**Two-legged service robot for food counters**

**Who needs it**
- Cafés, canteens and hotel kitchens use wheeled delivery robots, but a person still has to prepare the order and load them.
- They need a humanoid with two legs, two arms, hands and a head. It works at counters built for people and hands goods over.

**What it must do**
- Carry 3 kg in each hand, with the grip at least 550 mm from the shoulder.
- Work at counters 900 mm high, and load delivery trays down to 600 mm.
- Hold ordinary cups, bottles and boxes.
- See its own handwork, and people on every side.
- Run for 4 hours on a 48 V battery at a mean 300 W.

**Limits**
- Pass a door opening 850 mm wide and 2,000 mm high with its arms hanging.
- Weigh no more than 80 kg.
- Hang from the service hoist by M8 eye bolts.
- Work indoors on dry, level floors, in rooms up to 35 °C.

**Safety**
- Emergency stop on the body and by radio, to ISO 13850. It must not fall over when stopped.

**Business**
- 100 robots a year.
- A premium product: function comes before cost, but waste does not sell.

**Who builds it**
- A small robot builder with its own machine and print shop.
- Its powder printer takes pieces up to 300 mm long and 165 mm across. Special tooling is bought only where nothing else will do.
- There are few fitters, so units must be built and tested on the bench.

The designer's answer:

## What the body has to carry

I budget 68 kg: 43 kg for pelvis, torso, head and arms, and 12.5 kg a leg. The payloads add 6 kg, so one foot carries 74 × 9.81 = 726 N.

Two poses size the legs. On one leg, the hip roll axis, 114 mm off centre, holds 9.81 × (49 × 0.114 + 12.5 × 0.228) = 83 N m. In the deepest squat the knee lies about 0.23 m ahead of the load, and each knee holds 32.5 × 9.81 × 0.228 = 73 N m.

For the arms it is 3 kg gripped 650 mm from the shoulder.

## Keeping weight out of the shins and feet

| Choice | Taken | Alternative | Why it loses |
|---|---|---|---|
| Knee drive | high in the thigh, with crank and link | on the knee axis | 330 mm from the hip instead of 148: five times the inertia |
| Ankle drives | two in the shin, with rods to the heel | at the ankle | about eight times the inertia about the knee |
| Leg gearing | cycloidal, 29:1 to 53:1 | two planetary stages, about 19:1 round a hollow shaft | 3.7 × 19 × 0.85 = 60 N m; the knee needs 73 |
| Shoulder gearing | strain wave, 170 g | cycloidal set for the same housing, 280 g | more mass on the arm |
| Long skins | moulded | printed | longer than the printer's 300 mm |

## One drive layout in eight sizes

All 31 rotary drives outside the hands share one layout. Two turned housings clamp the reducer's fixed ring. A frameless motor turns on a hollow shaft in ball bearings, and a crossed roller bearing carries the output. Two hardened dowels carry torque into each link.

| Axis | Needs, N m | Rated / peak |
|---|---|---|
| Hip roll | 83 | 87 / 150 |
| Hip yaw, pivoting on one sole | 0.8 × 726 × 0.067 = 39 | 45 / 135 |
| Hip pitch, leaning 20° on one leg | 49 × 9.81 × 0.137 = 66 | 90 / 260 |
| Knee | 73 | 90 / 260 |
| Ankle pitch, load 100 mm ahead | 73 | 80 / 160, both drives |
| Ankle roll, load 45 mm aside | 33 | 80 / 160, both drives |
| Waist pitch, 30° lean, arms out | 55 + 2 × 34 = 123 | 107 / 160 |
| Waist roll, turned 90° in that forward lean | 123 | 107 / 160 |
| Waist yaw, rolled 15° in that forward lean | 123 × sin 15° = 32 | 34 / 82 |
| Shoulder pitch, roll | 19 load + 15 arm = 34 | 34 / 82 |
| Arm twist, elbow | 18 | 21 / 50 |
| Forearm twist, wrist pitch and deviation | 5 | 7 / 11 |
| Neck yaw, pitch | 2.5 × 9.81 × 0.05 = 1.2 | 7 / 11 |

Waist pitch and roll exceed their rating in these leans, so their brakes hold long poses: 2.5 × 60 = 150 N m. Rolling 15° further while turned would take about 160 N m, the drive's peak, so the controller must never let the waist be turned and rolled toward the lean at once, whichever joint moves last. The shoulders have brakes too.

## Knee link and ankle rods

Crank and lever are both 44 mm long. Set 66° below level with the leg straight, they keep at least 15.8 mm of leverage through 135° of bend. Peak torque then puts 260 / 0.0158 = 16.5 kN in the link. The 16 mm crank pin sees 16,500 × 6.5 / 400 = 268 MPa at its root, so crank and pin are one piece of 42CrMo4. A milled cradle ties the drive's case to the inner thigh plate and takes most of that force.

The thigh is two 8 mm plates, 97 mm apart. The shin is one 24 mm plate with a drive on each side of a 6 mm web.

Ankle cranks and heel levers are 55 mm long. Rods moving together pitch the foot; moving against each other, they roll it. At 58° a rod carries 80 / (0.055 × cos 58°) = 2.7 kN. Right- and left-hand threads set its length in place.

## Wrist and fingers

The wrist hangs on one ear at the forearm's outer side, driven through a link on 14 mm cranks. At 60° the link carries 11 / 0.007 = 1.6 kN, which calls for a crossed roller bearing.

Each finger has a screw actuator in the palm: 130 N × 7.5 mm gives 0.98 N m, or 11 N at a fingertip 86 mm away. The screws lock themselves, so a cup stays gripped without power.

## Battery, air and sensing in the torso

Aluminium plates form a box round a 48 V, 25 Ah pack. Two 50 mm fans pull air past it and through the computer's heat sink, then out at the back.

Two depth cameras look out of the torso and one sits on the back of each hand. Four wide-angle cameras and two laser scanners watch the surroundings.

## Cores through the joints

Loose cores run through the hollow shafts, so each joint's twist spreads along its shaft. Most drives pass power and CAN on to the next; junction blocks in thigh and forearm branch them. Each leg is fused at 60 A, each arm at 20 A. The hand's cables loop outside the wrist.

On a stop, the controller lowers the robot to a squat; 2 s later a relay opens the battery contactor.

## Moulds for long skins, visor and neck

| Pieces | Material | Process and what it asks |
|---|---|---|
| Drive housings, hubs | 7075-T6 | turned; bearing seats in one chucking |
| Brackets, yokes, thigh plates, shin frames | 7075-T6 | milled or routed; pockets open to the cutter |
| Torso plates | 6061-T6 | milled, or laser-cut where thin |
| Cranks with pins at knee and wrist | 42CrMo4 | milled, hardened, ground |
| Pivot pins, knee axles, heel shafts | 42CrMo4 | turned, hardened, ground |
| Torso, thigh and shin shells | PC-ABS | injection moulded; 3 mm wall, draft |
| Visor | PC | injection moulded, tinted |
| Short covers, palms, fingers | PA12 | powder printed; covers mostly 2.2 mm |
| Collar | ASA | filament printed; too wide for the powder bed |
| Neck sleeve | CR rubber | compression moulded |
| Soles | NR rubber | laser-cut |

Motors, reducers, bearings, hand actuators, battery, computer and sensors are bought.

## From bench to gantry

Each drive is built and tested alone. Then the waist goes onto the pelvis. Each leg is built aside and hung on it, followed by torso frame, arms, head and battery. Covers close each limb once its cables are plugged. For service the rear shell comes off with four screws, then the rear plate with its electronics, which frees the way to the battery.

## Check against the brief

- **3 kg a hand, grip at 550 mm:** reach met, 650 mm. The shoulder has no margin over its rating, so long holds on motor or brake are to be tested. Brakes added at elbow and arm twist take it just over, so the shoulder's own brakes, 0.6 × 100 = 60 N m, must hold long poses. I estimate 1.5 mm of sag at the hand from the upper arm's yoke.
- **Counters and trays:** heights met. Hands hang with the grip at 770 mm, under the counter's 900 mm, and a squat lowers them by up to 450 mm, under the trays' 600 mm. Balance with loaded hands is to be tested.
- **Cups, bottles, boxes:** to be tested.
- **Sight all round:** to be tested.
- **4 hours:** missed. 13 cells × 3.6 V × 25 Ah = 1.17 kWh, or 3.9 h when new. Before release the pack must grow to 30 Ah: 13 × 3.6 × 30 = 1.40 kWh, or 4.7 h when new, for about 1 kg more and room still to be found in the torso. Once worn below 85% it lasts under 4 h, so it must be replaced by then. The brakes asked for below draw current while they are released, so the mean of 300 W is to be measured with them.
- **Door:** met, about 720 mm wide and 1,750 mm high, against 850 and 2,000 mm.
- **80 kg:** to be weighed once the larger pack, the added brakes and the reserve supply are in. As drawn, the pieces add up to about 72 kg, 4 kg over my budget. That takes the hip roll's load to its 87 N m rating, and to about 92 N m with a load only in the hand on the free leg's side. The drive's 150 N m peak covers that for a step, not for a long stand on one leg, which the hip's added brake must hold.
- **Hoist:** missed. There are two M8 sockets behind the neck, but a DIN 580 eye bolt has a 20 mm collar, and the soft neck sleeve's holes over them are 17 mm. They must grow to 22 mm before release, so that the collars seat; how holes of that size pass the sleeve's glued rim has to be worked out, and the lift itself is still to be tested.
- **35 °C rooms, dry level floors:** cooling and walking to be tested.
- **Emergency stop:** missed, and the stop itself is still to be tested. ISO 13850 asks at least PL c of button and radio, which has to be worked out. Legs, elbows and arm twists have no brakes, to save weight; a sudden loss of all power lets the robot fall, and in the squat the relay causes just that. Before release, every leg drive, elbow and arm twist needs a spring-applied brake. Pelvis, hips, thighs, shins and arms must gain room for them, and their weight adds to the 72 kg and to the hip roll's load. Wrists and forearm twists have none either; whether their gears hold 5 N m unpowered has to be measured. Locked legs can still topple in mid-step, so drives and controller also need a reserve supply that lasts until the robot squats, and the stop's relay must cut it off from the drives as well.
- **Special tooling:** its need is not shown. Before any moulds are bought, these must be ruled out: filament printing, as for the collar, and split prints for the long shells, forming over a printed block for the visor, and printing in soft plastic for the neck sleeve.
- **100 a year, few fitters:** not shown. 31 × 100 = 3,100 drives a year pass the bench; the hours are to be worked out.
- **Cost:** not costed.

None of the changes asked for above is in the model yet: it still has the 25 Ah pack and the 17 mm sleeve holes, and it lacks the added brakes, the room for them, and the reserve supply with its cut-off.

Other trade-offs: the hip's inner bearing rests on a cap with a 4 mm web, which I estimate at 25 MPa for each kN, still to be tested. The pack gives 150 A, so both legs cannot peak together. And 43 kinds of screw are too many for a small crew, so lengths must be merged before release.

design.py (build123d, millimetres) builds the pieces and their assembly, and ends with product, the parts list, where each made piece names the folder of its shop programs. Its other words: bodies: what moves as one, the first standing still; joins: how the copies of a body hold; joints: a tree, each at 0 in the pose drawn; loops: pins that close a linkage; couples: gears, screws, belts and cables; cables: drawn only; order: each copy with the way it comes from, and how far; show: about six seconds of the product at work; yearly: how many are made in a year; spec: the ratings, loads, sizes and flows of such a product; drives: what moves each axis; tools: tool points with their payload; balances: it walks, flies, swims or balances. Part 1 of 6:

FILE: design.py
import math
from bisect import bisect
from collections import defaultdict
from dataclasses import dataclass
from functools import cache
from itertools import accumulate

from build123d import *


# ---------------------------------------------------------------- axes
# x is the robot's left, y its rear. Limbs are drawn for the left side.
HEIGHT = 1750
HIP_X, ROLL_Y, HIP_ROLL_Z, HIP_YAW_Z, HIP_Z = 114, 70, 907, 868, 792
LEG_X, KNEE_DRIVE_Z, KNEE_Z, ANKLE_Z = 108, 644, 462, 62
ANKLE_DRIVE_Z = (370, 282)  # the inner rod's drive, the outer rod's drive
WAIST_ROLL_Z, WAIST_YAW_Z, WAIST_Z = 960, 1008, 1076
SHOULDER_X, SHOULDER_Y, SHOULDER_Z, ARM_SPREAD = 201, 5, 1412, 9
TWIST, ELBOW, FOREARM, WRIST_DRIVE, WRIST, HAND = -112, -240, -352, -428, -499, -559  # along the arm, from the shoulder
NECK_Y, NECK_Z = 14, 1596

WALL, MOULD_WALL, SEAM, GAP = 2.2, 3, 0.3, 2  # printed wall, moulded wall, seam between covers, least gap at a joint

CUT, KEEP = Mode.SUBTRACT, Mode.INTERSECT
X, Y, Z, ORIGIN = Vector(1, 0, 0), Vector(0, 1, 0), Vector(0, 0, 1), Vector(0, 0, 0)
WAY = {"x": X, "y": Y, "z": Z}
SHEET = {"x": Plane.YZ, "y": Plane.XZ, "z": Plane.XY}  # a sketch across x is in (y, z), across y in (x, z)
FAR = 2000


# ---------------------------------------------------------------- sketches and features
def polar(r, angle, centre=(0, 0)):
    return (centre[0] + r * math.cos(math.radians(angle)), centre[1] + r * math.sin(math.radians(angle)))


def circle_of(d, angles, centre=(0, 0)):
    return [polar(d / 2, a, centre) for a in angles]


def evenly(count, start=0):
    return [start + 360 * k / count for k in range(count)]


def shifted(spots, u, v):
    return [(a + u, b + v) for a, b in spots]


def closed(corners):
    """A face from corners, each a list of one point or of the three points of an arc."""
    edges = []
    for this, following in zip(corners, corners[1:] + corners[:1]):
        if len(this) == 3:
            edges.append(Edge.make_three_point_arc(*this))
        if (following[0] - this[-1]).length > 1e-5:
            edges.append(Edge.make_line(this[-1], following[0]))
    return Face(Wire(edges))


def outline(*points):
    """A polygon through (u, v) or (u, v, corner radius)."""
    spots, corners = [Vector(p[0], p[1]) for p in points], []
    for k, p in enumerate(points):
        here = spots[k]
        a, b = (spots[k - 1] - here).normalized(), (spots[(k + 1) % len(spots)] - here).normalized()
        if len(p) == 2 or not p[2]:
            corners.append([here])
            continue
        half = math.acos(a.dot(b)) / 2
        leg, rise = p[2] / math.tan(half), p[2] / math.sin(half) - p[2]
        corners.append([here + a * leg, here + (a + b).normalized() * rise, here + b * leg])
    return closed(corners)


def both_sides(*points):
    """An outline that is symmetric about u = 0, from its points at +u."""
    return outline(*points, *[(-p[0], *p[1:]) for p in points[::-1] if p[0]])


def belt(*wheels):
    """The outline round circles (u, v, r), anticlockwise; a negative radius is a hollow, zero a corner."""
    normals, corners = [], []
    for a, b in zip(wheels, wheels[1:] + wheels[:1]):
        normals.append(math.degrees(math.atan2(b[1] - a[1], b[0] - a[0]) - math.acos((a[2] - b[2]) / math.dist(a[:2], b[:2]))))
    for k, (u, v, r) in enumerate(wheels):
        start, turn = normals[k - 1], (normals[k] - normals[k - 1]) % 360 - 360 * (r < 0)
        corners.append([Vector(*polar(r, start + turn * f, (u, v))) for f in ((0, 0.5, 1) if r else (0,))])
    return closed(corners)


def disc(d, u=0, v=0):
    return Face(Wire.make_circle(d / 2, Plane((u, v, 0))))


def oblong(u0, u1, v0, v1, r=0):
    return outline((u0, v0, r), (u1, v0, r), (u1, v1, r), (u0, v1, r))


def slot(a, b, width):
    return belt((*a, width / 2), (*b, width / 2))


def blended(r, *faces):
    """The faces joined, with a radius in each hollow corner."""
    face = faces[0].fuse(*faces[1:]).clean().faces()[0]
    edges = face.outer_wire().order_edges()
    sense = math.copysign(1, sum(e.position_at(t).cross(e.position_at(t + 0.25)).Z for e in edges for t in (0, 0.25, 0.5, 0.75)))
    corners = [a.end_point() for a, b in zip(edges, edges[1:] + edges[:1]) if a.tangent_at(1).cross(b.tangent_at(0)).Z * sense < -0.1]
    return face.fillet_2d(r, [v for v in face.vertices() if any((Vector(v) - c).length < 1e-4 for c in corners)])


def prism(sketch, axis, a, b):
    return Solid.extrude((SHEET[axis] * sketch).translate(WAY[axis] * a), WAY[axis] * (b - a))


def rod(start, way, d, a, b):
    """A cylinder along way, from a to b beyond start."""
    return Solid.make_cylinder(d / 2, b - a, Plane(Vector(start) + Vector(way) * a, z_dir=way))


def pad(sketch, axis, a, b, mode=Mode.ADD):
    """Extrudes sketches along an axis from a to b."""
    faces = [(SHEET[axis] * s).translate(WAY[axis] * a) for s in (sketch if isinstance(sketch, list) else [sketch])]
    extrude(faces, amount=b - a, dir=WAY[axis], mode=mode)


def pocket(sketch, axis, a=-FAR, b=FAR):
    pad(sketch, axis, a, b, CUT)


def holes(spots, d, axis, a=-FAR, b=FAR):
    pocket([disc(d, *p) for p in spots], axis, a, b)


def spun(*profile):
    """A solid about z from (diameter, z) or (diameter, z, corner radius)."""
    return Solid.revolve(Plane.XZ * outline(*[(p[0] / 2, *p[1:]) for p in profile]), 360, Axis.Z)


def broken(profile):
    """The profile with a chamfer at each corner that is given as (diameter, z, size)."""
    points = []
    for k, p in enumerate(profile):
        here = Vector(p[0] / 2, p[1])
        if len(p) == 2:
            points.append(p)
            continue
        for other in (profile[k - 1], profile[(k + 1) % len(profile)]):
            end = here + (Vector(other[0] / 2, other[1]) - here).normalized() * p[2]
            points.append((2 * end.X, end.Y))
    return points


def turned(*profile, mode=Mode.ADD):
    """Revolves (diameter, z) or (diameter, z, chamfer) about z."""
    revolve(Plane.XZ * outline(*[(d / 2, z) for d, z in broken(profile)]), Axis.Z, mode=mode)


def tube(bore, d, a, b, edge=0):
    corner = (edge,) if edge else ()
    turned((bore, a), (d, a, *corner), (d, b, *corner), (bore, b))


def facing(at, way, across=None):
    """The place whose z points along way."""
    return Location(Plane(at, z_dir=way) if across is None else Plane(at, x_dir=across, z_dir=way))


def mirrored(part):
    with BuildPart() as other:
        add(part.mirror(Plane.YZ))
    return other.part


# ---------------------------------------------------------------- lofted skins
UPRIGHT = Plane((0, 0, 0), x_dir=Z, z_dir=Y)  # rows: z, x0, x1, y0, y1, fullness (rear, front), y of the widest line
LENGTHWISE = Plane((0, 0, 0), x_dir=Y, z_dir=Z)  # rows: y, x0, x1, z0, z1, fullness (top, bottom), z of the widest line


def section(x, y0, y1, z0, z1, n, mid, slope, side):
    """The outline across X at x: y0 to y1 wide at height mid, z0 to z1 high. n: 2 an ellipse, 3 full, 6 nearly square; (above, below) if they differ. Both halves lean in from mid by slope, the draft."""
    y, half, edges = (y0 + y1) / 2, (y1 - y0) / 2, []
    for high, power in zip((z1 - mid, z0 - mid), n if isinstance(n, tuple) else (n, n)):
        if abs(high) < 1e-6:
            edges.append(Edge.make_line((x, y1, mid), (x, y0, mid)))
            continue
        lean = min(slope * abs(high), 0.6 * half)
        turns = [k * math.pi / 400 for k in range(401)]
        rise = [abs(math.sin(t)) ** (2 / power) if 0 < k < 400 else 0 for k, t in enumerate(turns)]
        fine = [Vector(x, y + (half - lean * r) * math.copysign(abs(math.cos(t)) ** (2 / power), math.cos(t)), mid + high * r) for t, r in zip(turns, rise)]
        run = [0, *accumulate((b - a).length for a, b in zip(fine, fine[1:]))]
        spots = [(bisect(run, s := run[-1] * k / 12) - 1, s) for k in range(1, 12)]
        points = [fine[0], *(fine[i] + (fine[i + 1] - fine[i]) * ((s - run[i]) / (run[i + 1] - run[i])) for i, s in spots), fine[-1]]
        ways = [Vector(0, -lean, way * high).normalized() * (run[-1] / 12) for way in (1, -1)]
        edges.append(Edge.make_spline(points, ways, parameters=list(range(13)), scale=False))
    return Wire([edges[side < 0], Edge.make_line((x, y0, mid), (x, y1, mid))] if side else edges)


def rounded(s, depth, how):
    """Rows that close the end s over depth: a "dome", a barrel about "y" or "z" (which narrows at its tip, for draft), or "flat" with an edge of that radius."""
    x, y0, y1, z0, z1, n, mid = s
    y, out = (y0 + y1) / 2, []
    for f in (0.12, 0.2, 0.3, 0.4, 0.5, 0.6, 0.7, 0.8, 0.87, 0.93, 0.97, 0.99, 1):
        fy, fz = {"dome": (f, f), "y": (1, f), "z": (f, 1 - (1 - f) ** 4 * 1.3), "flat": (1, 1)}[how]
        edge = abs(depth) * (1 - f) * (how == "flat")
        out.append((x + depth * (1 - math.sqrt(1 - f * f)), y + (y0 - y) * fy + edge, y + (y1 - y) * fy - edge, mid + (z0 - mid) * fz + edge, mid + (z1 - mid) * fz - edge, n, mid))
    return out


def even(rows):
    """Rows at even steps, on curves that pass through the given ones and never overshoot them: a loft through uneven sections bulges."""
    flat = [(*r[:5], *(r[5] if isinstance(r[5], tuple) else (r[5], r[5])), r[6]) for r in rows]
    steps = [math.hypot(b[0] - a[0], max(abs(v - u) for u, v in zip(a[1:5], b[1:5]))) for a, b in zip(flat, flat[1:])]
    rates = [[(v - u) / h for u, v in zip(a, b)] for a, b, h in zip(flat, flat[1:], steps)]
    slopes = [rates[0], *([2 * p * q / (p + q) if p * q > 0 else 0 for p, q in zip(a, b)] for a, b in zip(rates, rates[1:])), rates[-1]]
    out, count = [], min(max(round(sum(steps) / 20), 14), 28)
    for i in range(count):
        s, k = i * sum(steps) / (count - 1), 0
        while k < len(steps) - 1 and s > steps[k]:
            s, k = s - steps[k], k + 1
        t, h = s / steps[k], steps[k]
        r = [(1 + 2 * t) * (1 - t) ** 2 * a + t * (1 - t) ** 2 * h * p + t * t * (3 - 2 * t) * b + t * t * (t - 1) * h * q for a, b, p, q in zip(flat[k], flat[k + 1], slopes[k], slopes[k + 1])]
        out.append((*r[:5], (r[5], r[6]), r[7]))
    return out


def laid(rows, wall, start, end, past):
    rows = [(*r[:5], r[5] if len(r) > 5 else 2.5, r[6] if len(r) > 6 else (r[3] + r[4]) / 2) for r in rows]
    if wall:
        slope = lambda k, i: (rows[min(k + 1, len(rows) - 1)][i] - rows[max(k - 1, 0)][i]) / (rows[min(k + 1, len(rows) - 1)][0] - rows[max(k - 1, 0)][0])
        rows = [(r[0], *(r[i] + wall * math.hypot(1, slope(k, i)) * (1 if i % 2 else -1) for i in range(1, 5)), *r[5:]) for k, r in enumerate(rows)]
    for way, how in ((1, start), (-1, end)):
        first, rest = (rows[0], rows[1:]) if way > 0 else (rows[-1], rows[-2::-1])
        first = (first[0] + way * (wall if how else -past * bool(wall)), *first[1:])
        rows = ((rounded(first, way * max(how[0] - wall, 1), how[1]) if how else [first]) + rest)[::way]
    return even(rows)


@cache
def body(rows, wall=0.0, start=None, end=None, side=0, past=1.0, draft=1.5, at=UPRIGHT):
    """A smooth solid along X through rows (x, y0, y1, z0, z1, n, mid); n and mid may be left off; mid = z0 (a flat bottom) is for solid bodies with square or dome ends only.
    start, end: (depth, "dome", "y", "z" or "flat") closes that end inside the first or last x, round or with an edge radius, and the next row lies further in than depth; None cuts it square and leaves it open.
    With wall: the room inside, which runs past an open end. side: 1 or -1 gives only what lies above or below mid; a room then reaches 1 past it, so that a half shell is the one less the other. at: where X, Y and Z lie."""
    rows = [(*r[:6], r[6] - side * bool(wall)) for r in laid(rows, wall, start, end, past)]
    near = [(rows[max(k - 1, 0)], rows[min(k + 1, len(rows) - 1)]) for k in range(len(rows))]
    steep = [min(math.hypot(1, max(abs(b[1] - a[1]), abs(b[2] - a[2])) / (b[0] - a[0])), 4) for a, b in near]
    return Solid.make_loft([at * section(*r, math.tan(math.radians(draft)) * s, side) for r, s in zip(rows, steep)])


def centred(*rows):
    """Rows that are symmetric from side to side, from (station, half width, from, to, fullness[, widest line])."""
    return tuple((r[0], -r[1], *r[1:]) for r in rows)


HEAD = centred((1523, 12, -66, -34, 2.2, -44), (1530, 27, -78, -17, 2.2, -42), (1541, 41, -86, 2, 2.3, -36), (1558, 54, -93, 30, 2.3, -26), (1580, 65, -96, 58, 2.3, -14), (1610, 74, -97, 87, 2.3, -4), (1645, 79, -96, 106, 2.25, 4),
               (1675, 79, -90, 112, 2.2, 8), (1700, 73, -79, 107, 2.2, 10), (1722, 60, -61, 89, 2.15, 11), (1738, 42, -39, 64, 2.1, 12), (1747, 22, -15, 39, 2, 12), (HEIGHT, 8, 2, 22, 2, 12))
NECK = centred((1470, 106, -62, 86, 2.3, 10), (1481, 87, -54, 82, 2.15, 12), (1495, 68, -45, 77, 2, 14), (1512, 55, -38, 73, 2, 14), (1535, 48, -34, 68, 2, 14), (1565, 46, -33, 63, 2, 14), (1594, 45, -32, 61, 2, 14))
TORSO = centred((1022, 92, -41, 56, 2.4, 0), (1038, 111, -57, 75, 2.4, 0), (1060, 120, -72, 90, (2.6, 2.3), 0), (1090, 127, -92, 100, (2.8, 2.3), 0), (1128, 133, -110, 107, (2.9, 2.3), 0), (1180, 139, -116, 112, (3, 2.3), 0),
                (1255, 145, -117, 116, (3, 2.25), 0), (1320, 147, -114, 116, (3, 2.3), 0), (1390, 149, -106, 111, (2.9, 2.35), 0), (1428, 149, -96, 104, (2.7, 2.4), 0), (1450, 144, -84, 97, (2.5, 2.4), 0),
                (1463, 129, -72, 91, 2.4, 0), (1470, 110, -64, 88, 2.3, 0))
THIGH = ((428, 42, 174, -50, 44, (5, 4.2), 0), (490, 39, 180, -59, 54, (5, 4.2), 0), (560, 35, 188, -68, 63, (4.8, 4.2), 0), (644, 32, 196, -75, 70, (5.3, 4.3), 0), (720, 32, 195, -77, 71, (5.3, 4.5), 0),
         (800, 33, 191, -76, 70, (6, 5), 0), (866, 35, 188, -73, 68, (6, 5), 0))
SHIN = centred((70, 42, -34, 40, 3.3, 21), (120, 42, -36, 40, 3.3, 21), (180, 45, -41, 40, 3.2, 21), (240, 51, -48, 40, 3.5, 21), (290, 56, -53, 40, 3.8, 21), (370, 57, -55, 40, 3.8, 21), (450, 57, -55, 40, 3.6, 21))
THIGH_FLATS = {1: ((169, 420), (194, 650, 600), (184, 870)), -1: ((46.5, 420), (35, 660, 1500), (39, 870))}  # the flat sides, which meet the round front in a crease: x, z, radius
SHIN_FLAT = ((39, 60), (39, 160, 300), (54, 290, 300), (54, 460))
KNEE_PAD = centred((430, 52, -57, 10, 3.8, -14), (446, 54, -63, 10, 3.8, -14), (466, 55, -66, 10, 3.8, -14), (488, 54, -63, 10, 3.8, -14), (508, 52, -55, 10, 3.6, -14))
FOOT = centred((-160, 38, -6, 19, 4, 2), (-147, 45, -8, 26, 3.2, 2), (-120, 48, -10, 38, 2.8, 2), (-85, 45, -12, 53, 2.6, 2), (-50, 39, -12, 67, 2.8, 2), (-20, 42, -12, 69, 2.8, 2), (15, 51, -12, 60, 2.6, 2), (45, 48, -10, 48, 2.6, 2), (64, 35, -8, 36, 2.5, 2), (73, 18, -4, 20, 2.5, 2))
HIP_COVER = centred((-69, 60, -69, 69, 6, 0), (5, 60, -69, 69, 6, 0), (28, 60, -66, 66, 4, 0), (50, 61, -62, 62, 2.6, 0), (62, 62, -62, 62, 2.15, 0), (73, 63, -63, 63, 2, 0))
WAIST_DOME = centred((1009, 46, -46, 46, 2, 0), (1022, 46, -47, 47, 2.2, 0), (1040, 46, -53, 53, 3, 0), (1060, 46, -58, 58, 4.5, 0), (1084, 46, -59, 59, 6, 0))
SHOULDER = ((TWIST, -43, 42, -45, 45, 2.2, 0), (-80, -44, 44, -49, 49, 2.4, 0), (-45, -44, 45, -52, 52, 2.7, 0), (-10, -45, 46, -54, 54, 3.2, 0), (14, -44, 44, -53, 53, 3.4, 0), (31, -34, 34, -49, 49, 3.6, 0), (42, -19, 19, -44, 44, 3.6, 0), (45, -8, 8, -38, 38, 3, 0))
UPPER_ARM = centred((-200, 37, -39, 39, 2.3, 0), (-160, 41, -42, 42, 2.2, 0), (TWIST - 1, 43, -45, 45, 2.2, 0))
ELBOW_SKIN = centred((FOREARM, 39, -40, 40, 2.2, 0), (-312, 42, -41, 41, 2.4, 0), (-275, 46, -40, 40, 3.2, 0), (ELBOW, 46.5, -40, 40, 4, 0), (-205, 46, -40, 40, 4, 0))
FOREARM_SKIN = ((-528, -28, 46, -28, 28, 4.5, 0), (-470, -31, 47, -31, 31, 4, 0), (-425, -34, 47, -34, 34, 3.4, 0), (-385, -37, 43, -38, 38, 2.7, 0), (FOREARM - 1, -39, 39, -40, 40, 2.2, 0))
PALM = ((-124, -12, 16, -42, 42, 5, 0), (-90, -16, 16, -43, 43, 5, 0), (-55, -16, 16, -42, 42, 4.5, 0), (-35, -16, 17, -33, 33, 3, 0), (-20, -19, 19, -22, 22, 2.2, 0), (0, -21, 21, -21, 21, 2, 0))


# ---------------------------------------------------------------- parts list
ALLOY, PLATE, STEEL, NYLON, MOULDED = "aluminium 7075-T6", "aluminium 6061-T6", "alloy steel 42CrMo4", "PA12", "PC-ABS"
SILVER, BLACK, GLOSS, ANODISED = "#b9babf paint", "#1c1c1d paint", "#0b0b0c plastic", "#202022 anodised"
PIECES, SHAPES, PLACES = {}, {}, defaultdict(list)
BODIES, JOINS, JOINTS, COUPLES, LOOPS, DRIVES, CABLES = defaultdict(list, pelvis=[]), [], [], [], [], [], []


@dataclass(frozen=True)
class Frame:
    """A place on the left side; with hand = -1, its mirror image on the right."""
    left: Location
    hand: int = 1

    def __mul__(self, other):
        return Frame(self.left * other, self.hand)

    side = property(lambda f: "left" if f.hand > 0 else "right")
    reversed = property(lambda f: f if f.hand > 0 else f * Rot(0, 0, 180))  # for a piece that is symmetric from front to back
    real = property(lambda f: facing(point(f), heading(f, Z), heading(f, X * f.hand)))


BODY, SIDES = Frame(Location()), (Frame(Location(), 1), Frame(Location(), -1))


def point(place, at=ORIGIN):
    x, y, z = (place.left * Location(Vector(at))).position
    return [x * place.hand, y, z]


def heading(place, way=Z):
    return [round(a - b, 9) for a, b in zip(point(place, way), point(place))]


def made(name, maker, material, finish, *sizes, **words):
    PIECES[name] = {"folder": name.lower().replace(" ", "_"), "material": material, "finish": finish, **words}
    SHAPES[name] = lambda: maker(*sizes)
    return name


def bought(name, maker, sold_as, material, finish, grams, *sizes, **words):
    PIECES[name] = {"bought": sold_as, "material": material, "finish": finish, "grams": round(grams, 1), **words}
    SHAPES[name] = lambda: maker(*sizes)
    return name


def put(name, place, link):
    """Places a copy on a link, and gives its name."""
    PLACES[name].append(place.real)
    BODIES[link].append(f"{name}-{len(PLACES[name])}")
    return BODIES[link][-1]


def put_handed(name, maker, material, finish, place, link, *sizes, **words):
    """Places the left piece, or its mirror image, which is a piece of its own."""
    return put(made(f"{name} {place.side}", maker if place.hand > 0 else lambda *a: mirrored(maker(*a)), material, finish, *sizes, **words), place, link)


def copies(name):
    shape = SHAPES[name]()
    return [Part(shape.wrapped.Moved(place.wrapped)) for place in PLACES[name]]


def step(what, way=None, travel=60, place=BODY):
    """A step of the assembly: what comes from that side."""
    what = [what] if isinstance(what, str) else what
    return {"put": what} if way is None else {"put": what, "from": heading(place, way), "travel": travel}


def step_along(what, place, *moves):
    """The same in several moves, from its place outward."""
    return {"put": [what], "path": [heading(place, move) for move in moves]}


def group(name, steps):
    return {"group": name, "steps": steps}


def hinge(name, on, moves, place, at, axis, span=None, **words):
    JOINTS.append({"name": name, "type": "hinge", "on": on, "moves": moves, "at": point(place, at), "axis": [v * place.hand for v in heading(place, axis)], **({"range": list(span)} if span else {}), **words})


def tapped(d, start, end):
    return {"male": False, "d": d, "pitch": PITCH[d], "from": list(start), "to": list(end)}


# ---------------------------------------------------------------- screws
# Cap screws are of class 12.9, and are set with threadlocker. The faces that they clamp are degreased.
PITCH = {1.6: 0.35, 2: 0.4, 2.5: 0.45, 3: 0.5, 4: 0.7, 5: 0.8, 6: 1, 8: 1.25}
CLEAR = {1.6: 1.8, 2: 2.2, 2.5: 2.9, 3: 3.4, 4: 4.5, 5: 5.5, 6: 6.6, 8: 8.4}
CAP_HEAD = {1.6: (3, 1.5), 2: (3.8, 1.5), 2.5: (4.5, 2), 3: (5.5, 2.5), 4: (7, 3), 5: (8.5, 4), 6: (10, 5), 8: (13, 6)}  # ISO 4762: head, key
SPOT = {1.6: 3.3, 2: 4.2, 2.5: 4.9, 3: 6.1, 4: 7.6, 5: 9.2, 6: 10.7, 8: 14}  # counterbores
LENGTHS = (3, 4, 5, 6, 8, 10, 12, 16, 20, 25, 30, 35, 40, 45, 50, 55, 60)


def make_screw(d, length):
    head, key = CAP_HEAD[d]
    with BuildPart() as screw:
        turned((0, -length), (d, -length), (d, 0), (head, 0), (head, d), (0, d))
        pocket(outline(*circle_of(key / math.cos(math.pi / 6), evenly(6))), "z", d / 2, d)
    return screw.part


def screws(d, length, place, spots, z, way, link, axis="z", before=()):
    """Cap screws at spots across an axis, their heads bearing at z and looking toward way (1 or -1). before: the moves that bring them in from outside."""
    name = f"Screw M{d:g}x{length:g}"
    PIECES[name], SHAPES[name] = {"bought": f"ISO4762 M{d:g}x{length:g}", "finish": "blackened steel"}, lambda: make_screw(d, length)
    heads = [SHEET[axis].from_local_coords(p) + WAY[axis] * z for p in spots]
    placed, out = [put(name, place * facing(at, WAY[axis] * way), link) for at in heads], WAY[axis] * way
    return {"put": placed, "path": [heading(place, out * (length + 2)), *map(list, before)]} if before else step(placed, out, length + d + 2, place)


TAPPING = {2.2: (4.2, 1.8, 1.7, 2.6), 2.9: (5.5, 2.4, 2.3, 3.4), 4.2: (8, 3.1, 3.3, 4.5)}  # screws for plastics: head, its height, pilot hole, clearance hole


def make_tapping_screw(d, length):
    head, high = TAPPING[d][:2]
    with BuildPart() as screw:
        turned((0, -length), (d / 5, -length), (d, 0.8 * d - length), (d, 0), (head, 0), (head, high, high / 2.5), (0, high))
        pocket([oblong(-head / 4, head / 4, -d / 9, d / 9), oblong(-d / 9, d / 9, -head / 4, head / 4)], "z", high / 2, high)
    return screw.part


def tapping_screws(d, length, place, spots, z, way, link, axis="z"):
    name = f"Tapping screw {d:g}x{length:g}"
    PIECES[name], SHAPES[name] = {"bought": f"TAPPING {d:g}x{length:g}", "finish": "blackened steel"}, lambda: make_tapping_screw(d, length)
    heads = [SHEET[axis].from_local_coords(p) + WAY[axis] * z for p in spots]
    return step([put(name, place * facing(at, WAY[axis] * way), link) for at in heads], WAY[axis] * way, length + d + 2, place)


def tap(spots, d, axis, face, depth):
    """Blind tapped holes; depth has the sign of the way into the piece."""
    holes(spots, d, axis, *sorted((face, face + depth)))


def posts(spots, d, axis, a, b):
    return [prism(disc(d, *p), axis, min(a, b), max(a, b)) for p in spots]


def sink(spots, d, axis, seat, way, below=FAR):
    """Clearance holes, counterbored from the side way (1 or -1) down to the seat of the head."""
    holes(spots, CLEAR[d], axis, *sorted((seat - way * below, seat + way)))
    holes(spots, SPOT[d], axis, *sorted((seat, seat + way * 150)))


def hollow(rows, ribs=(), wall=WALL, draft=0, **shape):
    """The wall of a printed skin, with ribs and bosses that grow from its inside."""
    room = body(rows, wall, draft=draft, **shape)
    return body(rows, draft=draft, **shape).cut(room.cut(*ribs) if ribs else room)


def blunting(room, x, length):
    """A room's section at x, drawn on: it takes the knife edge off a wall that is cut at a slant there."""
    return Solid.extrude((room & Plane.YZ.offset(x) * oblong(-200, 200, -200, 200)).faces()[0], X * length)


def lead_in(spots, d, axis, face, way, size=0.5):
    """Chamfers the mouths of bores in a face that looks toward way (1 or -1)."""
    for spot in spots:
        add(facing(SHEET[axis].from_local_coords(spot) + WAY[axis] * face, WAY[axis] * way) * spun((0, -size), (d, -size), (d + 2 * size, 0), (0, 0)), mode=CUT)


def make_pin(d, length):
    with BuildPart() as pin:
        turned((0, 0), (d, 0, d / 10), (d, length, d / 10), (0, length))
    return pin.part


def dowel(d, length, place, link):
    name = f"Dowel {d:g}x{length:g}"
    PIECES[name], SHAPES[name] = {"bought": f"ISO2338 {d:g}x{length:g}", "finish": "ground steel"}, lambda: make_pin(d, length)
    return put(name, place, link)


def hinge_pin(d, length, place, link):
    """Its knurl holds it in plastics."""
    return put(bought(f"Knurled pin {d:g}x{length:g}", make_pin, f"hinge pin {d:g} x {length:g}, knurled at one end", "stainless steel", "bright steel", d * d * length * 0.0062, d, length), place, link)


def hard_dowel(d, length, place, link, seat):
    """It is pressed into seat; the pieces that it keys slide over its ends."""
    name = bought(f"Hard dowel {d:g}x{length:g}", make_pin, f"hardened dowel pin ISO 8734 {d:g} x {length:g}", "bearing steel", "ground steel", d * d * length * 0.0062, d, length)
    JOINS.append([put(name, place, link), seat, "press"])
    return JOINS[-1][0]


BUSHES = {12: (14, 20, 1), 16: (18, 24, 1), 20: (23, 30, 1.5)}  # seat, flange, its thickness
UNDER, OVER, SLIM_OVER = 0.03, 0.02, 0.005  # a steel pin is pressed in: its hole is reamed under size, and it is ground over size, by less if it is slim
F7 = {12: 11.975, 16: 15.97, 20: 19.97}  # journals that run in those bushes
REAMED, KEY_PLAY = 0.02, 0.03  # a pin's hole is so much smaller where it is pressed, and larger where it turns; a dowel's is so much larger where it slides in beside another fit


def make_bush(bore, length):
    seat, flange, thick = BUSHES[bore]
    with BuildPart() as bush:
        turned((bore + 0.02, -thick, 0.8), (flange, -thick), (flange, 0), (seat + 0.05, 0), (seat + 0.05, length, 0.3), (bore + 0.02, length))
    return bush.part


def bush(bore, length, place, link, seat):
    """A flanged plain bush, pressed into seat; its flange lies below z = 0."""
    name = bought(f"Bush {bore}x{length:g}", make_bush, f"flanged composite plain bush {bore} x {BUSHES[bore][0]} x {length + BUSHES[bore][2]:g}", "steel, bronze, PTFE lining", "bronze", bore * (length + 4) * 0.025, bore, length)
    JOINS.append([put(name, place, link), seat, "press"])
    return JOINS[-1][0]


def length_for(grip, d, least=1.4):
    return next(n for n in LENGTHS if n >= grip + least * d - 1e-6)


# ---------------------------------------------------------------- rotary drives
# One layout in eight sizes. The output face is z = 0, and the drive lies behind it toward +z.
@dataclass(frozen=True)
class Drive:
    code: str
    od: float  # over the gear housing
    barrel: float  # over the motor housing, the pilot for its bracket
    mount: tuple  # screw, count
    output: tuple  # screw, count, bolt circle, pilot bore
    key: tuple  # the two dowels that key reducer, hub and link: diameter, length
    bearing: tuple  # crossed roller: bore, outside, width, grams
    gear: tuple  # kind, ratio, pitch diameter, length, grams
    motor: tuple  # outside, stack, length over the windings, stator bore, rotor bore, N m, grams
    shaft: tuple  # outside, bore, its rear bearing's outside
    rating: tuple  # rated N m (motor x ratio x 0.85 cycloidal, x 0.7 strain wave), peak N m, degrees a second
    board: str
    brake: float = 0  # width
    holds: float = 0  # the brake's N m

    pcd = property(lambda s: (s.od + s.barrel) / 2)
    mount_spots = property(lambda s: circle_of(s.pcd, evenly(s.mount[1], 180 / s.mount[1])))
    output_spots = property(lambda s: circle_of(s.output[2], evenly(s.output[1], 180 / s.output[1])))
    key_spots = property(lambda s: circle_of(s.output[2], (0, 180)))
    key_out = property(lambda s: (s.key[1] - s.hub_z) / 2)
    case_key_spots = property(lambda s: circle_of(s.pcd, [90] * (s in (C, S))))  # a dowel keys reducer, case and bracket where the screws' friction has no margin
    tie = property(lambda s: {2: 1.6, 3: 2.5}.get(s.mount[0], 3))  # the two screws that keep the stack together
    tie_spots = property(lambda s: circle_of(s.pcd, (0, 180)))
    cap_spots = property(lambda s: circle_of(BOARDS[s.board][1], evenly(3, 90)))
    rollers = property(lambda s: (s.bearing[0] + s.bearing[1]) / 2)
    sleeve = property(lambda s: s.shaft[1] - 0.8)
    tight = property(lambda s: min(s.shaft[0] / 300, 0.06))  # interference in the H6 bores of reducer and brake; they go on with retaining compound
    nose = property(lambda s: s.sleeve - 0.44)  # the sleeve's end, which carries the output encoder's ring and runs in the board's bush
    way = property(lambda s: min(s.sleeve - 1.6, 13.5))  # for the cable
    link_bore = property(lambda s: s.output[3] - (7 if s.output[3] > 10 else 2.6))
    hub_z = property(lambda s: LIP + s.bearing[2])
    gear_z = property(lambda s: s.hub_z + s.gear[3])
    flange_z = property(lambda s: s.gear_z - RING_FLANGE)
    seat = property(lambda s: s.gear_z + {2: 5, 3: 6}.get(s.mount[0], 7))  # the shoulder that the bracket bears on
    stack_z = property(lambda s: s.gear_z + 5 + (s.motor[2] - s.motor[1]) / 2)
    wall_z = property(lambda s: s.gear_z + 6 + s.motor[2] + s.brake)
    board_z = property(lambda s: s.wall_z + REAR_WALL)
    length = property(lambda s: s.board_z + CAP_HEIGHT)
    boss = property(lambda s: 7 if s.gear[0] == "cycloidal" else 6 if s.gear[3] > 12 else 4.5)  # the tapped plate of the reducer's output
    wave = property(lambda s: s.gear[0] == "strain wave")
    front = property(lambda s: (s.shaft[0], s.shaft[2], BALL_WIDTH) if s.wave else INPUT_BEARINGS[s.shaft[0]])  # the rotor's front bearing; a cycloidal set has a second one in its carrier
    front_z = property(lambda s: s.gear_z + 2)
    rear_z = property(lambda s: s.wall_z - BALL_FLANGE)
    cam_z = property(lambda s: s.hub_z + s.boss + 2)  # the eccentric's collar
    tip_z = property(lambda s: s.flange_z + 0.2 if s.wave else s.cam_z - s.front[2])  # of the rotor's shaft
    web_z = property(lambda s: s.stack_z + s.motor[1] - 9 if s.front[2] > 5 else s.stack_z - 1)  # the rotor's seat; it stands back from a wide front bearing
    spring_bore = property(lambda s: (s.front[0] + s.front[1]) / 2 + 0.5)
    lead_spots = property(lambda s: circle_of(BOARDS[s.board][3], LEAD_ANGLES[s.board]))
    heat_spots = property(lambda s: thin_pins(s.board, "thermistor"))
    brake_spots = property(lambda s: thin_pins(s.board, "brake") * (s.board != "small"))  # the larger boards have these pads, with a brake or without


MOUNTS, PILOT_PLAY = {}, 0.08  # a link's pilot only leads it onto the hub; the two dowels place it
KEY_ROOM = 0.1  # their spigots alone centre a reducer's ring and output; the dowels stand free in their holes by so much, and are potted there with retaining compound
LIP, RING_FLANGE, REAR_WALL, CAP_HEIGHT, BALL_WIDTH, BOARD_T, JOURNAL = 3, 5, 7.6, 7.4, 4, 1.6, (30, 42, 7)
JOURNAL_SEAT = JOURNAL[1] - 0.02  # N7
# The rotor's rear bearing is flanged, pressed and set with retaining compound. Its front one slides in its seat, and a wave spring preloads the two.
BALL_FLANGE, SPRING_ROOM, SLIDING = 0.8, 0.9, 0.02
# A cycloidal set's eccentric lies between two bearings of size 6804 (C 4 kN, C0 2.45 kN) or 6802 (2.1, 1.25); at peak torque the discs put 1.4 kN on each in drive A, and 0.6 kN in drive C.
INPUT_BEARINGS = {20: (20, 32, 7), 15: (15, 24, 5)}
# The grease is shut in by the output's lip seal, by the sealed bearings, and at the cable sleeve by the carrier's bearing or by a V-ring: fitted width, over its body, over its lip
V_RINGS, SEAL_Z, SEAL_WALL, SLEEVE_COLLAR = {15: (4.5, 16, 18), 10: (3, 10, 11.6)}, 1.1, 0.8, 0.8
# Both encoder rings look at the board's underside. The output's is magnetic; the motor's lies round it and is optical, so it brings no field to the other's sensor.
ENCODERS = {"small": (23, 16, 8.2, 28), "middle": (29, 32, 11.25, 36), "large": (34, 32, 13.5, 41)}  # output ring: outside, pole pairs, radius of its sensor; motor ring: outside
SLOW_RING, FAST_RING = (2.6, 1.3), (3.9, 3.1, 1.8)  # below the board: back and face of the output's ring; back, web and face of the motor's
RING_ROOM = {"small": 30, "middle": 39, "large": 72}  # the recess for them in the motor housing
NIP = 0.03  # the housing's lip and the hub's shoulder are faced to the bearing's measured width, so that the reducer clamps both its rings by this much
SKIRT, CASE_KEY = 2.5, (3, 14)  # the cap's pilot on the motor housing; the dowel in the case
CAP_PLAY = {"small": 0.03, "middle": 0.05, "large": 0.08}  # of that pilot
BOARDS = {"small": (38.6, 33, 8, 33), "middle": (51.6, 45, 13, 45), "large": (87, 78, 17, 78)}  # outside, screw circle, bore, circle of the motor leads
LEAD_ANGLES, LEAD_PINS = {"small": (17, 30, 43), "middle": (19, 30, 41), "large": (20, 30, 40)}, {"small": 1, "middle": 1.2, "large": 2}
THIN_PIN, THIN_PIN_TURN = 0.8, {"thermistor": 115, "brake": 146}  # their two pins each lie so far round from the motor's
SOCKETS, SOCKET_HIGH = {"small": (8, 6, 7, 8), "middle": (12, 8, 10, 30), "large": (20, 10, 15, 60)}, 5.6  # width, depth, length of a plug, amperes; it lies on the board's rim at -y
A = Drive("A", 124, 105, (5, 6), (6, 6, 55, 24), (6, 24), (70, 100, 13, 350), ("cycloidal", 29, 91, 24, 820), (100, 23, 34, 76, 62, 3.7, 760), (20, 16, 27), (90, 260, 590), "large")
B = Drive("B", 108, 90, (4, 6), (5, 6, 47, 24), (5, 24), (60, 90, 13, 300), ("cycloidal", 39, 81, 22, 620), (85, 13, 23, 63, 51, 1.4, 370), (20, 16, 27), (45, 135, 520), "large")
R = Drive("R", 108, 90, (4, 6), (5, 6, 47, 24), (5, 24), (60, 90, 13, 300), ("cycloidal", 49, 81, 22, 620), (85, 20, 30, 63, 51, 2.1, 520), (20, 16, 27), (87, 150, 410), "large")
W = Drive("W", 108, 90, (4, 6), (5, 6, 47, 24), (5, 24), (60, 90, 13, 300), ("cycloidal", 60, 81, 22, 620), (85, 20, 30, 63, 51, 2.1, 520), (20, 16, 27), (107, 160, 170), "large", 10, 2.5)
C = Drive("C", 78, 64, (3, 4), (4, 4, 31, 16), (4, 20), (40, 65, 10, 160), ("cycloidal", 53, 58, 18, 280), (60, 18, 26, 43, 33, 0.9, 250), (15, 12, 21), (40, 80, 450), "middle")
S = Drive("S", 78, 64, (3, 4), (4, 4, 31, 16), (4, 20), (40, 65, 10, 160), ("strain wave", 100, 51, 14, 170), (60, 10, 18, 43, 33, 0.5, 160), (15, 12, 21), (34, 82, 230), "middle", 7, 0.6)
D = Drive("D", 68, 54, (3, 4), (3, 4, 23, 15), (3, 20), (30, 55, 10, 120), ("strain wave", 120, 43, 13, 125), (50, 8, 16, 35, 26, 0.25, 100), (15, 12, 21), (21, 50, 230), "middle")
E = Drive("E", 50, 41, (2, 4), (2.5, 4, 14.5, 9), (2.5, 16), (25, 41, 8, 50), ("strain wave", 100, 35.6, 11, 90), (38, 6, 12, 24, 17, 0.1, 50), (10, 8, 15), (7, 11, 290), "small")


def thin_pins(size, what):
    return circle_of(BOARDS[size][3], [a + THIN_PIN_TURN[what] for a in LEAD_ANGLES[size][:2]])


def make_gear_housing(s):
    """The seal goes in from behind, and is caught between the front wall and the bearing's outer ring."""
    wall = [(s.rollers + 2, SEAL_Z), (s.rollers - 1, SEAL_Z), (s.rollers - 1, SEAL_Z - SEAL_WALL), (s.rollers + 5, SEAL_Z - SEAL_WALL)]
    with BuildPart() as housing:
        turned(*wall, (s.rollers + 5, 1), (s.od, 1, 0.5), (s.od, s.flange_z), (s.bearing[1] - 0.01, s.flange_z, 0.3), (s.bearing[1] - 0.01, LIP + NIP), (s.rollers + 2, LIP + NIP))
        tap(s.mount_spots, s.mount[0], "z", s.flange_z, -s.flange_z if s.flange_z < 7.6 * s.mount[0] else -3 * s.mount[0] - 3)  # through, where a drill reaches
        tap(s.tie_spots, s.tie, "z", s.flange_z, -3 * s.tie - 2)
        if s in (A, B):  # to save weight
            tap(circle_of(s.pcd, evenly(6, 12) + evenly(6, -12)), (s.od - s.barrel) / 2 - 2, "z", s.flange_z, 4 - s.flange_z)
        if s is A:  # for the dowels of the knee's cradle
            holes(circle_of(CRADLE_CIRCLE, evenly(6)), CRADLE_KEY[0] + KEY_PLAY, "z", 1, 10)
        if s is E:  # in the forearm it is mounted by its front
            tap(s.mount_spots, s.mount[0], "z", 1, 5.5)
    return housing.part


def make_output_hub(s):
    """A taper of 20 degrees leads it into the seal."""
    with BuildPart() as hub:
        turned((s.output[3], 0, 0.3), (s.rollers - 2, 0, 0.5), (s.rollers - 2, LIP - 0.9), (s.rollers - 2.7, LIP + NIP), (s.bearing[0] + 0.01, LIP + NIP), (s.bearing[0] + 0.01, s.hub_z, 0.4), (s.output[3], s.hub_z, 0.3))
        holes(s.output_spots, CLEAR[s.output[0]], "z")
        holes(s.key_spots, s.key[0] - REAMED, "z")
    return hub.part


def make_ring(bore, d, width):
    with BuildPart() as ring:
        tube(bore, d, 0, width)
    return ring.part


def make_lip_seal(s):
    d = s.rollers
    with BuildPart() as seal:
        turned((d - 2.2, SEAL_Z + 0.2), (d - 0.6, SEAL_Z), (d + 2.3, SEAL_Z), (d + 2.3, LIP), (d + 0.6, LIP), (d + 0.6, LIP - 0.7), (d - 2.2, LIP - 1))
    return seal.part


def make_v_ring(s):
    """Stretched over the cable sleeve; its lip presses on the wave generator's face, which is z = 0."""
    width, d, lip = V_RINGS[s.shaft[0]]
    bore = s.sleeve - 0.3
    with BuildPart() as seal:
        turned((bore, -width), (d, -width), (d, -0.5 * width), (bore + 1.6, -0.45 * width), (lip, -0.3), (lip - 0.4, 0.15), (bore, -0.35 * width))
    return seal.part


def make_race(bore, d, width, outer, flange=0):
    """One ring of a bearing; the row of rollers or balls is a ridge on the inner one."""
    mid, ridge, c = (bore + d) / 2, min(width / 4, (d - bore) / 8), width / 2
    edge, back = (mid + 0.3, d) if outer else (mid - 0.3, bore)
    with BuildPart() as ring:
        turned((back, 0), (edge, 0), (edge, c - ridge), (edge + 2 * ridge + (0 if outer else 0.4), c), (edge, c + ridge), (edge, width), (back, width))
        if flange:
            tube(edge, d + 1.8, 0, flange)
    return ring.part


def make_reducer_ring(s):
    teeth, outside = s.gear[2] + 0.2, s.bearing[1] - 0.04
    relief = max(outside - 4, teeth + 0.4)
    inside = [(teeth, s.flange_z - 1), (relief, s.flange_z - 1), (relief, s.hub_z)] if s.wave else [(teeth, s.hub_z)]
    with BuildPart() as ring:  # the teeth are drawn as smooth faces
        turned((outside, s.hub_z), (outside, s.flange_z), (s.od, s.flange_z), (s.od, s.gear_z), (s.motor[0] + 0.98, s.gear_z), (s.motor[0] + 0.98, s.gear_z + 1), (teeth, s.gear_z + 1), *inside)
        holes(s.mount_spots, CLEAR[s.mount[0]], "z")
        holes(s.tie_spots, CLEAR[s.tie], "z")
        if s.case_key_spots:
            holes(s.case_key_spots, CASE_KEY[0] + KEY_ROOM, "z")
    return ring.part


def eccentric_d(s):
    """Over the rollers of its two bearings."""
    return s.shaft[0] + min(s.shaft[0] - 4, 16)


def make_reducer_output(s):
    pd, boss, spigot, top = s.gear[2], s.bearing[0] + 3, s.output[3] + s.tight, s.hub_z + s.boss
    foot = [(s.sleeve, top), (s.sleeve, s.hub_z - 3), (spigot, s.hub_z - 3), (spigot, s.hub_z), (boss, s.hub_z)]
    with BuildPart() as output:
        if s.wave:  # flexspline, with a recess for the V-ring
            turned(*foot, (boss, s.hub_z + 1), (pd, s.hub_z + 1), (pd, s.gear_z), (pd - 1.2, s.gear_z), (pd - 1.2, s.hub_z + 1.6), (boss, s.hub_z + 1.6), (boss, top))
            holes([(0, 0)], V_RINGS[s.shaft[0]][1] + 1, "z", s.tip_z - V_RINGS[s.shaft[0]][0], top)
        else:  # carrier with its pins and the two discs, which are drawn round and centred
            turned(*foot, (boss, s.hub_z + 1), (pd - 4, s.hub_z + 1), (pd - 4, top))
            holes([(0, 0)], s.front[1] + SLIDING, "z", s.tip_z - 0.5, top)  # the input bearing's seat
            middle = (top + s.gear_z) / 2
            pad([disc(pd / 12, *p) for p in circle_of((pd + eccentric_d(s)) / 2, evenly(8))], "z", top, s.gear_z - 1)
            for low, high in ((top + 1.5, middle), (middle + 1, s.gear_z - 0.5)):
                tube(eccentric_d(s) + 0.2, pd, low, high)
        holes(s.output_spots, s.output[0], "z", 0, top)
        holes(s.key_spots, s.key[0] + KEY_ROOM, "z", 0, s.hub_z + s.key_out + 0.5)
    return output.part


def make_reducer_input(s):
    bore, top = s.shaft[0] + 0.01 - s.tight, s.gear_z - 0.3
    with BuildPart() as plug:
        if s.wave:  # wave generator in its thin bearing
            tube(bore, s.gear[2] - 1.4, s.tip_z, top, 0.5)
        else:  # twin eccentric, with a collar for the input bearing's inner ring
            tube(bore, eccentric_d(s), s.cam_z + 0.4, top, 0.5)
            tube(bore, s.shaft[0] + 3, s.cam_z, top)
    return plug.part


def make_end_shield(s):
    z, race, floor, top = s.gear_z + 1, s.front[1] + SLIDING, s.front_z - SPRING_ROOM, s.front_z + s.front[2]
    with BuildPart() as shield:
        turned((s.spring_bore, floor - 0.8), (race + 5, floor - 0.8), (race + 5, z), (s.motor[0] + 0.98, z, 0.3), (s.motor[0] + 0.98, z + 3, 0.3), (race + 5, z + 3), (race + 5, top), (race, top, 0.3), (race, floor), (s.spring_bore, floor))
    return shield.part


def make_rotor_shaft(s):
    d, bore, seat = s.shaft[0] + 0.01, s.shaft[1], s.motor[4] - 0.04
    front, low, high, ring = s.front_z + s.front[2], s.web_z, s.web_z + min(s.motor[1] + 2, 10), s.board_z - FAST_RING[0]
    if low < s.stack_z:  # the rotor stops on a rim at the front of its seat
        web = [(d + 1.5, low - 0.8), (seat + 2, low - 0.8), (seat + 2, low), (seat, low), (seat, high, 0.3), (d + 1.5, high)]
    else:  # or at its back
        web = [(d + 1.5, low), (seat, low, 0.3), (seat, high), (seat + 2, high), (seat + 2, high + 0.8), (d + 1.5, high + 0.8)]
    with BuildPart() as shaft:
        turned((bore, s.tip_z), (d, s.tip_z, 0.3), (d, front), (d + 1.5, front), *web, (d + 1.5, s.rear_z), (d, s.rear_z), (d, ring), (d - 0.8, ring), (d - 0.8, ring + 0.9, 0.2), (bore, ring + 0.9))
    return shaft.part


def make_motor_ring(s):
    """A dish about the board's underside; the lines are on its raised rim."""
    (inner, *_, d), (back, web, face) = ENCODERS[s.board], FAST_RING
    with BuildPart() as ring:
        turned((s.shaft[0] - 0.75, -back), (d, -back), (d, -face), (inner + 0.6, -face), (inner + 0.6, -web), (s.shaft[0] - 0.75, -web))
    return ring.part


def make_rotor(s):
    with BuildPart() as rotor:
        tube(s.motor[4], s.motor[3] - 1.2, s.stack_z - 1, s.stack_z + s.motor[1] + 1)
    return rotor.part

def make_stator(s):
    od, stack, length, bore = s.motor[:4]
    end, low, high = (length - stack) / 2, s.stack_z, s.stack_z + stack
    with BuildPart() as stator:
        turned((bore, low), (bore + 2.6, low), (bore + 2.6, low - end, 1), (od - 3.2, low - end, 1), (od - 3.2, low), (od, low), (od, high), (od - 3.2, high), (od - 3.2, high + end, 0.3), (bore + 2.6, high + end, 0.3), (bore + 2.6, high), (bore, high))
        pad([disc(LEAD_PINS[s.board], *p) for p in s.lead_spots] + [disc(THIN_PIN, *p) for p in s.heat_spots], "z", high, s.board_z + BOARD_T + 0.5)  # the pins of phases and thermistor, soldered into the board
    return stator.part


def make_motor_housing(s):
    od, z, race, board = s.motor[0], s.gear_z, s.shaft[2] - 0.015, BOARDS[s.board]
    rim, recess, spigot = s.stack_z + s.motor[1], s.rear_z + BALL_WIDTH, board[0] + 0.3 - CAP_PLAY[s.board]
    with BuildPart() as housing:
        turned((od + 1, z, 0.3), (s.od, z), (s.od, s.seat, 0.3), (s.barrel - 0.08, s.seat), (s.barrel - 0.08, s.board_z - SKIRT, 0.3), (spigot, s.board_z - SKIRT), (spigot, s.board_z, 0.3),
               (RING_ROOM[s.board], s.board_z), (RING_ROOM[s.board], recess), (race, recess), (race, s.wall_z, 0.3), (od - 2, s.wall_z), (od - 2, rim), (od + 0.05, rim), (od + 0.05, z + 4), (od + 1, z + 4))
        holes(s.mount_spots, CLEAR[s.mount[0]], "z")
        holes(s.tie_spots, CLEAR[s.tie], "z")
        holes(s.tie_spots, SPOT[s.tie], "z", s.seat - s.tie - 0.2)
        holes(s.cap_spots, 2, "z", s.wall_z)
        holes(s.lead_spots, LEAD_PINS[s.board] + 1.2, "z", s.wall_z)
        holes(s.heat_spots + s.brake_spots, 2.2, "z", s.wall_z)
        if s.case_key_spots:
            holes(s.case_key_spots, CASE_KEY[0] - REAMED, "z")
    return housing.part


def make_brake_coil(s):
    with BuildPart() as coil:
        tube(s.shaft[2] + 3, BOARDS[s.board][3] - 4, s.wall_z - s.brake + 1.6, s.wall_z)
        pad([slot((0.88 * u, 0.88 * v), (u, v), 2.4) for u, v in s.brake_spots], "z", s.wall_z - 2, s.wall_z)
        pad([disc(THIN_PIN, *p) for p in s.brake_spots], "z", s.wall_z, s.board_z + BOARD_T + 0.5)  # its two pins, soldered into the board
    return coil.part


def make_brake_disc(s):
    z, bore = s.wall_z - s.brake, s.shaft[0] + 1.51 - s.tight
    with BuildPart() as plate:
        turned((bore, z), (s.motor[3] - 2, z), (s.motor[3] - 2, z + 1.4), (s.shaft[0] + 6, z + 1.4), (s.shaft[0] + 6, z + 5), (bore, z + 5))
    return plate.part


def make_cable_sleeve(s):
    """Its collar stops on the reducer's output, and so sets the encoder's gap."""
    d, collar, ring = s.sleeve - 0.04, s.hub_z - 3, s.board_z - SLOW_RING[0]
    with BuildPart() as sleeve:
        turned((s.way, collar - SLEEVE_COLLAR), (s.sleeve + 1.2, collar - SLEEVE_COLLAR), (s.sleeve + 1.2, collar), (d, collar), (d, ring), (s.nose, ring), (s.nose, s.board_z + 1, 0.2), (s.way, s.board_z + 1))
    return sleeve.part


def make_board_bush(s):
    """In the board's bore, it is the sleeve's rear bearing, and its mouth leads the cable over the sleeve's end."""
    d, top = BOARDS[s.board][2], BOARD_T + 0.4
    with BuildPart() as liner:
        turned((s.nose + 0.06, -0.2), (d - 0.04, -0.2), (d - 0.04, BOARD_T), (d + 0.8, BOARD_T), (d + 0.8, top), (s.way, top, 0.7), (s.way, 1.15), (s.nose + 0.06, 1.15))
    return liner.part


def make_cable_bush(s, reach):
    """It lines the link's bore, and is caught between the link's pilot and the sleeve's collar."""
    d, head, top = s.link_bore - 0.4, s.output[3] - 0.4, s.hub_z - SLEEVE_COLLAR - 3.2
    bore = min(d - 1.6, s.way)
    with BuildPart() as liner:
        turned((bore, -reach, 0.3), (d, -reach), (d, 2.2), (head, 2.2), (head, top), (s.way, top), (bore, 2.2))
    return liner.part


def make_driver_board(size):
    d, screw_circle, bore, lead_circle = BOARDS[size]
    with BuildPart() as board:
        tube(bore, d, 0, BOARD_T)
        holes(circle_of(screw_circle, evenly(3, 90)), CLEAR[2], "z")
        holes(circle_of(lead_circle, LEAD_ANGLES[size]), LEAD_PINS[size] + 0.2, "z")
        holes(thin_pins(size, "thermistor") + thin_pins(size, "brake") * (size != "small"), THIN_PIN + 0.2, "z")
    return board.part


BOSS, BOSS_CIRCLE, KNEE_LEAD = (56, 70, 8), 62, 60  # on the knee drive's cap: bore, outside, height; its screws; how far that drive's case is turned
BOSS_SCREWS, BOSS_TAPS = circle_of(BOSS_CIRCLE, evenly(4, 45)), circle_of(BOSS_CIRCLE, evenly(4, 45 - KNEE_LEAD) + evenly(4, 45 + KNEE_LEAD))  # four holes serve the left leg, four the right
CAP_TAPS = [(u, v) for u in (-7, 7) for v in (-15, 15)]  # in the cap of the forearm's second drive, for the shells


HIP_CAP = (4.6, 8.6, 2)  # the hip's cap bears half the leg's load, on a web of 4: its inside and outside, and how far the journal's shoulder stands above CAP_HEIGHT
CORE_LANE = 11  # in that web, for the cores from the inner plug


def notch_end(s, nose):
    """The cap is open over the socket, and over the inner plug where a cable goes on through the shaft."""
    _, deep, long, _ = SOCKETS[s.board]
    return deep + 1.2 + long * (nose in ("Drive", "Journal")) - BOARDS[s.board][0] / 2


def make_drive_cap(s, nose="Drive"):
    """About the board's underside. Plain, with a journal for an idler bearing, with a boss for a cover, or tapped for one. Its skirt fits the motor housing and bottoms on it, so the board bears no load."""
    d, screw_circle, bore, _ = BOARDS[s.board]
    top, room, half = CAP_HEIGHT, screw_circle - 5.5, SOCKETS[s.board][0] / 2 + 0.3
    hip = s is A and nose == "Journal"
    ceiling, face, rise = HIP_CAP if hip else (top - 1.3, top, 1)
    neck = {"Journal": [(JOURNAL[0] + 3, face), (JOURNAL[0] + 3, top + rise), (JOURNAL[0] + 0.01, top + rise), (JOURNAL[0] + 0.01, top + rise + JOURNAL[2], 0.4), (bore + 5, top + rise + JOURNAL[2], 0.5)],
            "Boss": [(BOSS[1], top), (BOSS[1], top + BOSS[2], 0.4), (BOSS[0], top + BOSS[2], 0.4), (BOSS[0], top), (bore + 5, top)]}.get(nose, [(bore + 5, top, 0.4)])
    with BuildPart() as cap:
        turned((d + 0.3, -SKIRT), (s.barrel - 0.3, -SKIRT), (s.barrel - 0.3, face, 0.5), *neck, (bore + 5, ceiling), (room, ceiling), (room, BOARD_T), (d + 0.3, BOARD_T))
        holes(s.cap_spots, CLEAR[2], "z")
        holes(s.cap_spots, SPOT[2], "z", top - 2.2)
        holes(s.lead_spots, LEAD_PINS[s.board] + 1.6, "z", 0, BOARD_T + 2)  # over the solder joints
        holes(s.heat_spots + s.brake_spots, 2.6, "z", 0, BOARD_T + 2)
        if hip:
            pocket(oblong(-CORE_LANE / 2, CORE_LANE / 2, notch_end(s, nose) - 1, 0), "z", ceiling, top - 1.3)
        if nose in ("Boss", "Tapped"):
            holes(*((BOSS_TAPS, 2.5) if nose == "Boss" else (CAP_TAPS, 2)), "z")
        pocket(both_sides((half + 12, -d / 2 - 13), (half, -d / 2 - 1), (half, notch_end(s, nose), 1.6)), "z")  # its mouth flares, for the fingers that pull the plug
    return cap.part


def make_socket(size):
    """About the middle of its outer mouth's lower edge. Its contacts run through to an inner mouth, for the cable that goes on through the shaft."""
    wide, deep, *_ = SOCKETS[size]
    with BuildPart() as socket:
        pad(oblong(-wide / 2, wide / 2, 0, deep), "z", 0, SOCKET_HIGH)
        for span in ((0, deep / 2 - 0.5), (deep / 2 + 0.5, deep)):
            pocket(both_sides((wide / 2 - 1.8, 1.2), (wide / 2 - 0.8, 2.2), (wide / 2 - 0.8, SOCKET_HIGH - 0.6)), "y", *span)
    return socket.part


def make_plug(size):
    wide, deep, long, _ = SOCKETS[size]
    with BuildPart() as plug:
        pad(oblong(-wide / 2, wide / 2, -long, 0, 1), "z", 1.19, SOCKET_HIGH)
        pad(both_sides((wide / 2 - 1.79, 1.19), (wide / 2 - 0.79, 2.19), (wide / 2 - 0.79, SOCKET_HIGH - 0.59)), "y", 0, deep / 2 - 0.7)
    return plug.part


def socket_at(s):
    return Pos(0, 0.5 - BOARDS[s.board][0] / 2, s.board_z + BOARD_T)


def contacts(size):
    return f"48 V {SOCKETS[size][3]} A" + (" (130 A for 2 s) and CAN" if size == "large" else ", CAN and two further pairs")


def plug(size, place, link, socket):
    """Its contacts grip and a latch holds it."""
    wide, _, long, _ = SOCKETS[size]
    JOINS.append([put(bought(f"Plug {size}", make_plug, f"keyed latching flat plug {wide}, {contacts(size)}", "PA6, brass", "black plastic", wide * long / 70, size), place, link), socket, "press"])
    return JOINS[-1][0]


def plug_in(name, *before):
    """The step that plugs a drive into its cable. before: the moves that bring the plug in from outside."""
    s, place, _, case, _, socket = MOUNTS[name]
    outer, out = plug(s.board, place * socket_at(s), case, socket), SOCKETS[s.board][1] / 2 + 1
    return {"put": [outer], "path": [heading(place, -Y * out), *map(list, before)]} if before else step(outer, -Y, out + 6, place)


def bearing(name, sold_as, bore, d, width, grams, flange=0):
    bought(f"{name} outer ring", make_race, sold_as, "bearing steel", "ground steel", round(grams * 0.56, 1), bore, d, width, True, flange)
    bought(f"{name} inner ring", make_race, sold_as, "bearing steel", "ground steel", round(grams * 0.44, 1), bore, d, width, False)
    return name


def crossed_roller(sizes):
    return bearing(f"Crossed roller {sizes[0]}", "crossed roller bearing {} x {} x {}".format(*sizes), *sizes)


def thin_bearing(bore, d, width=BALL_WIDTH):
    return bearing(f"Bearing {bore}x{d}", f"thin section ball bearing {bore} x {d} x {width}, sealed", bore, d, width, (d * d - bore * bore) * width * 0.0042)


def flanged_bearing(bore, d):
    return bearing(f"Flanged bearing {bore}x{d}", f"flanged thin section ball bearing {bore} x {d} x {BALL_WIDTH}, sealed", bore, d, BALL_WIDTH, (d * d - bore * bore) * BALL_WIDTH * 0.0046, BALL_FLANGE)


def races(name, place, outer_link, inner_link):
    return [put(f"{name} outer ring", place, outer_link), put(f"{name} inner ring", place, inner_link)]
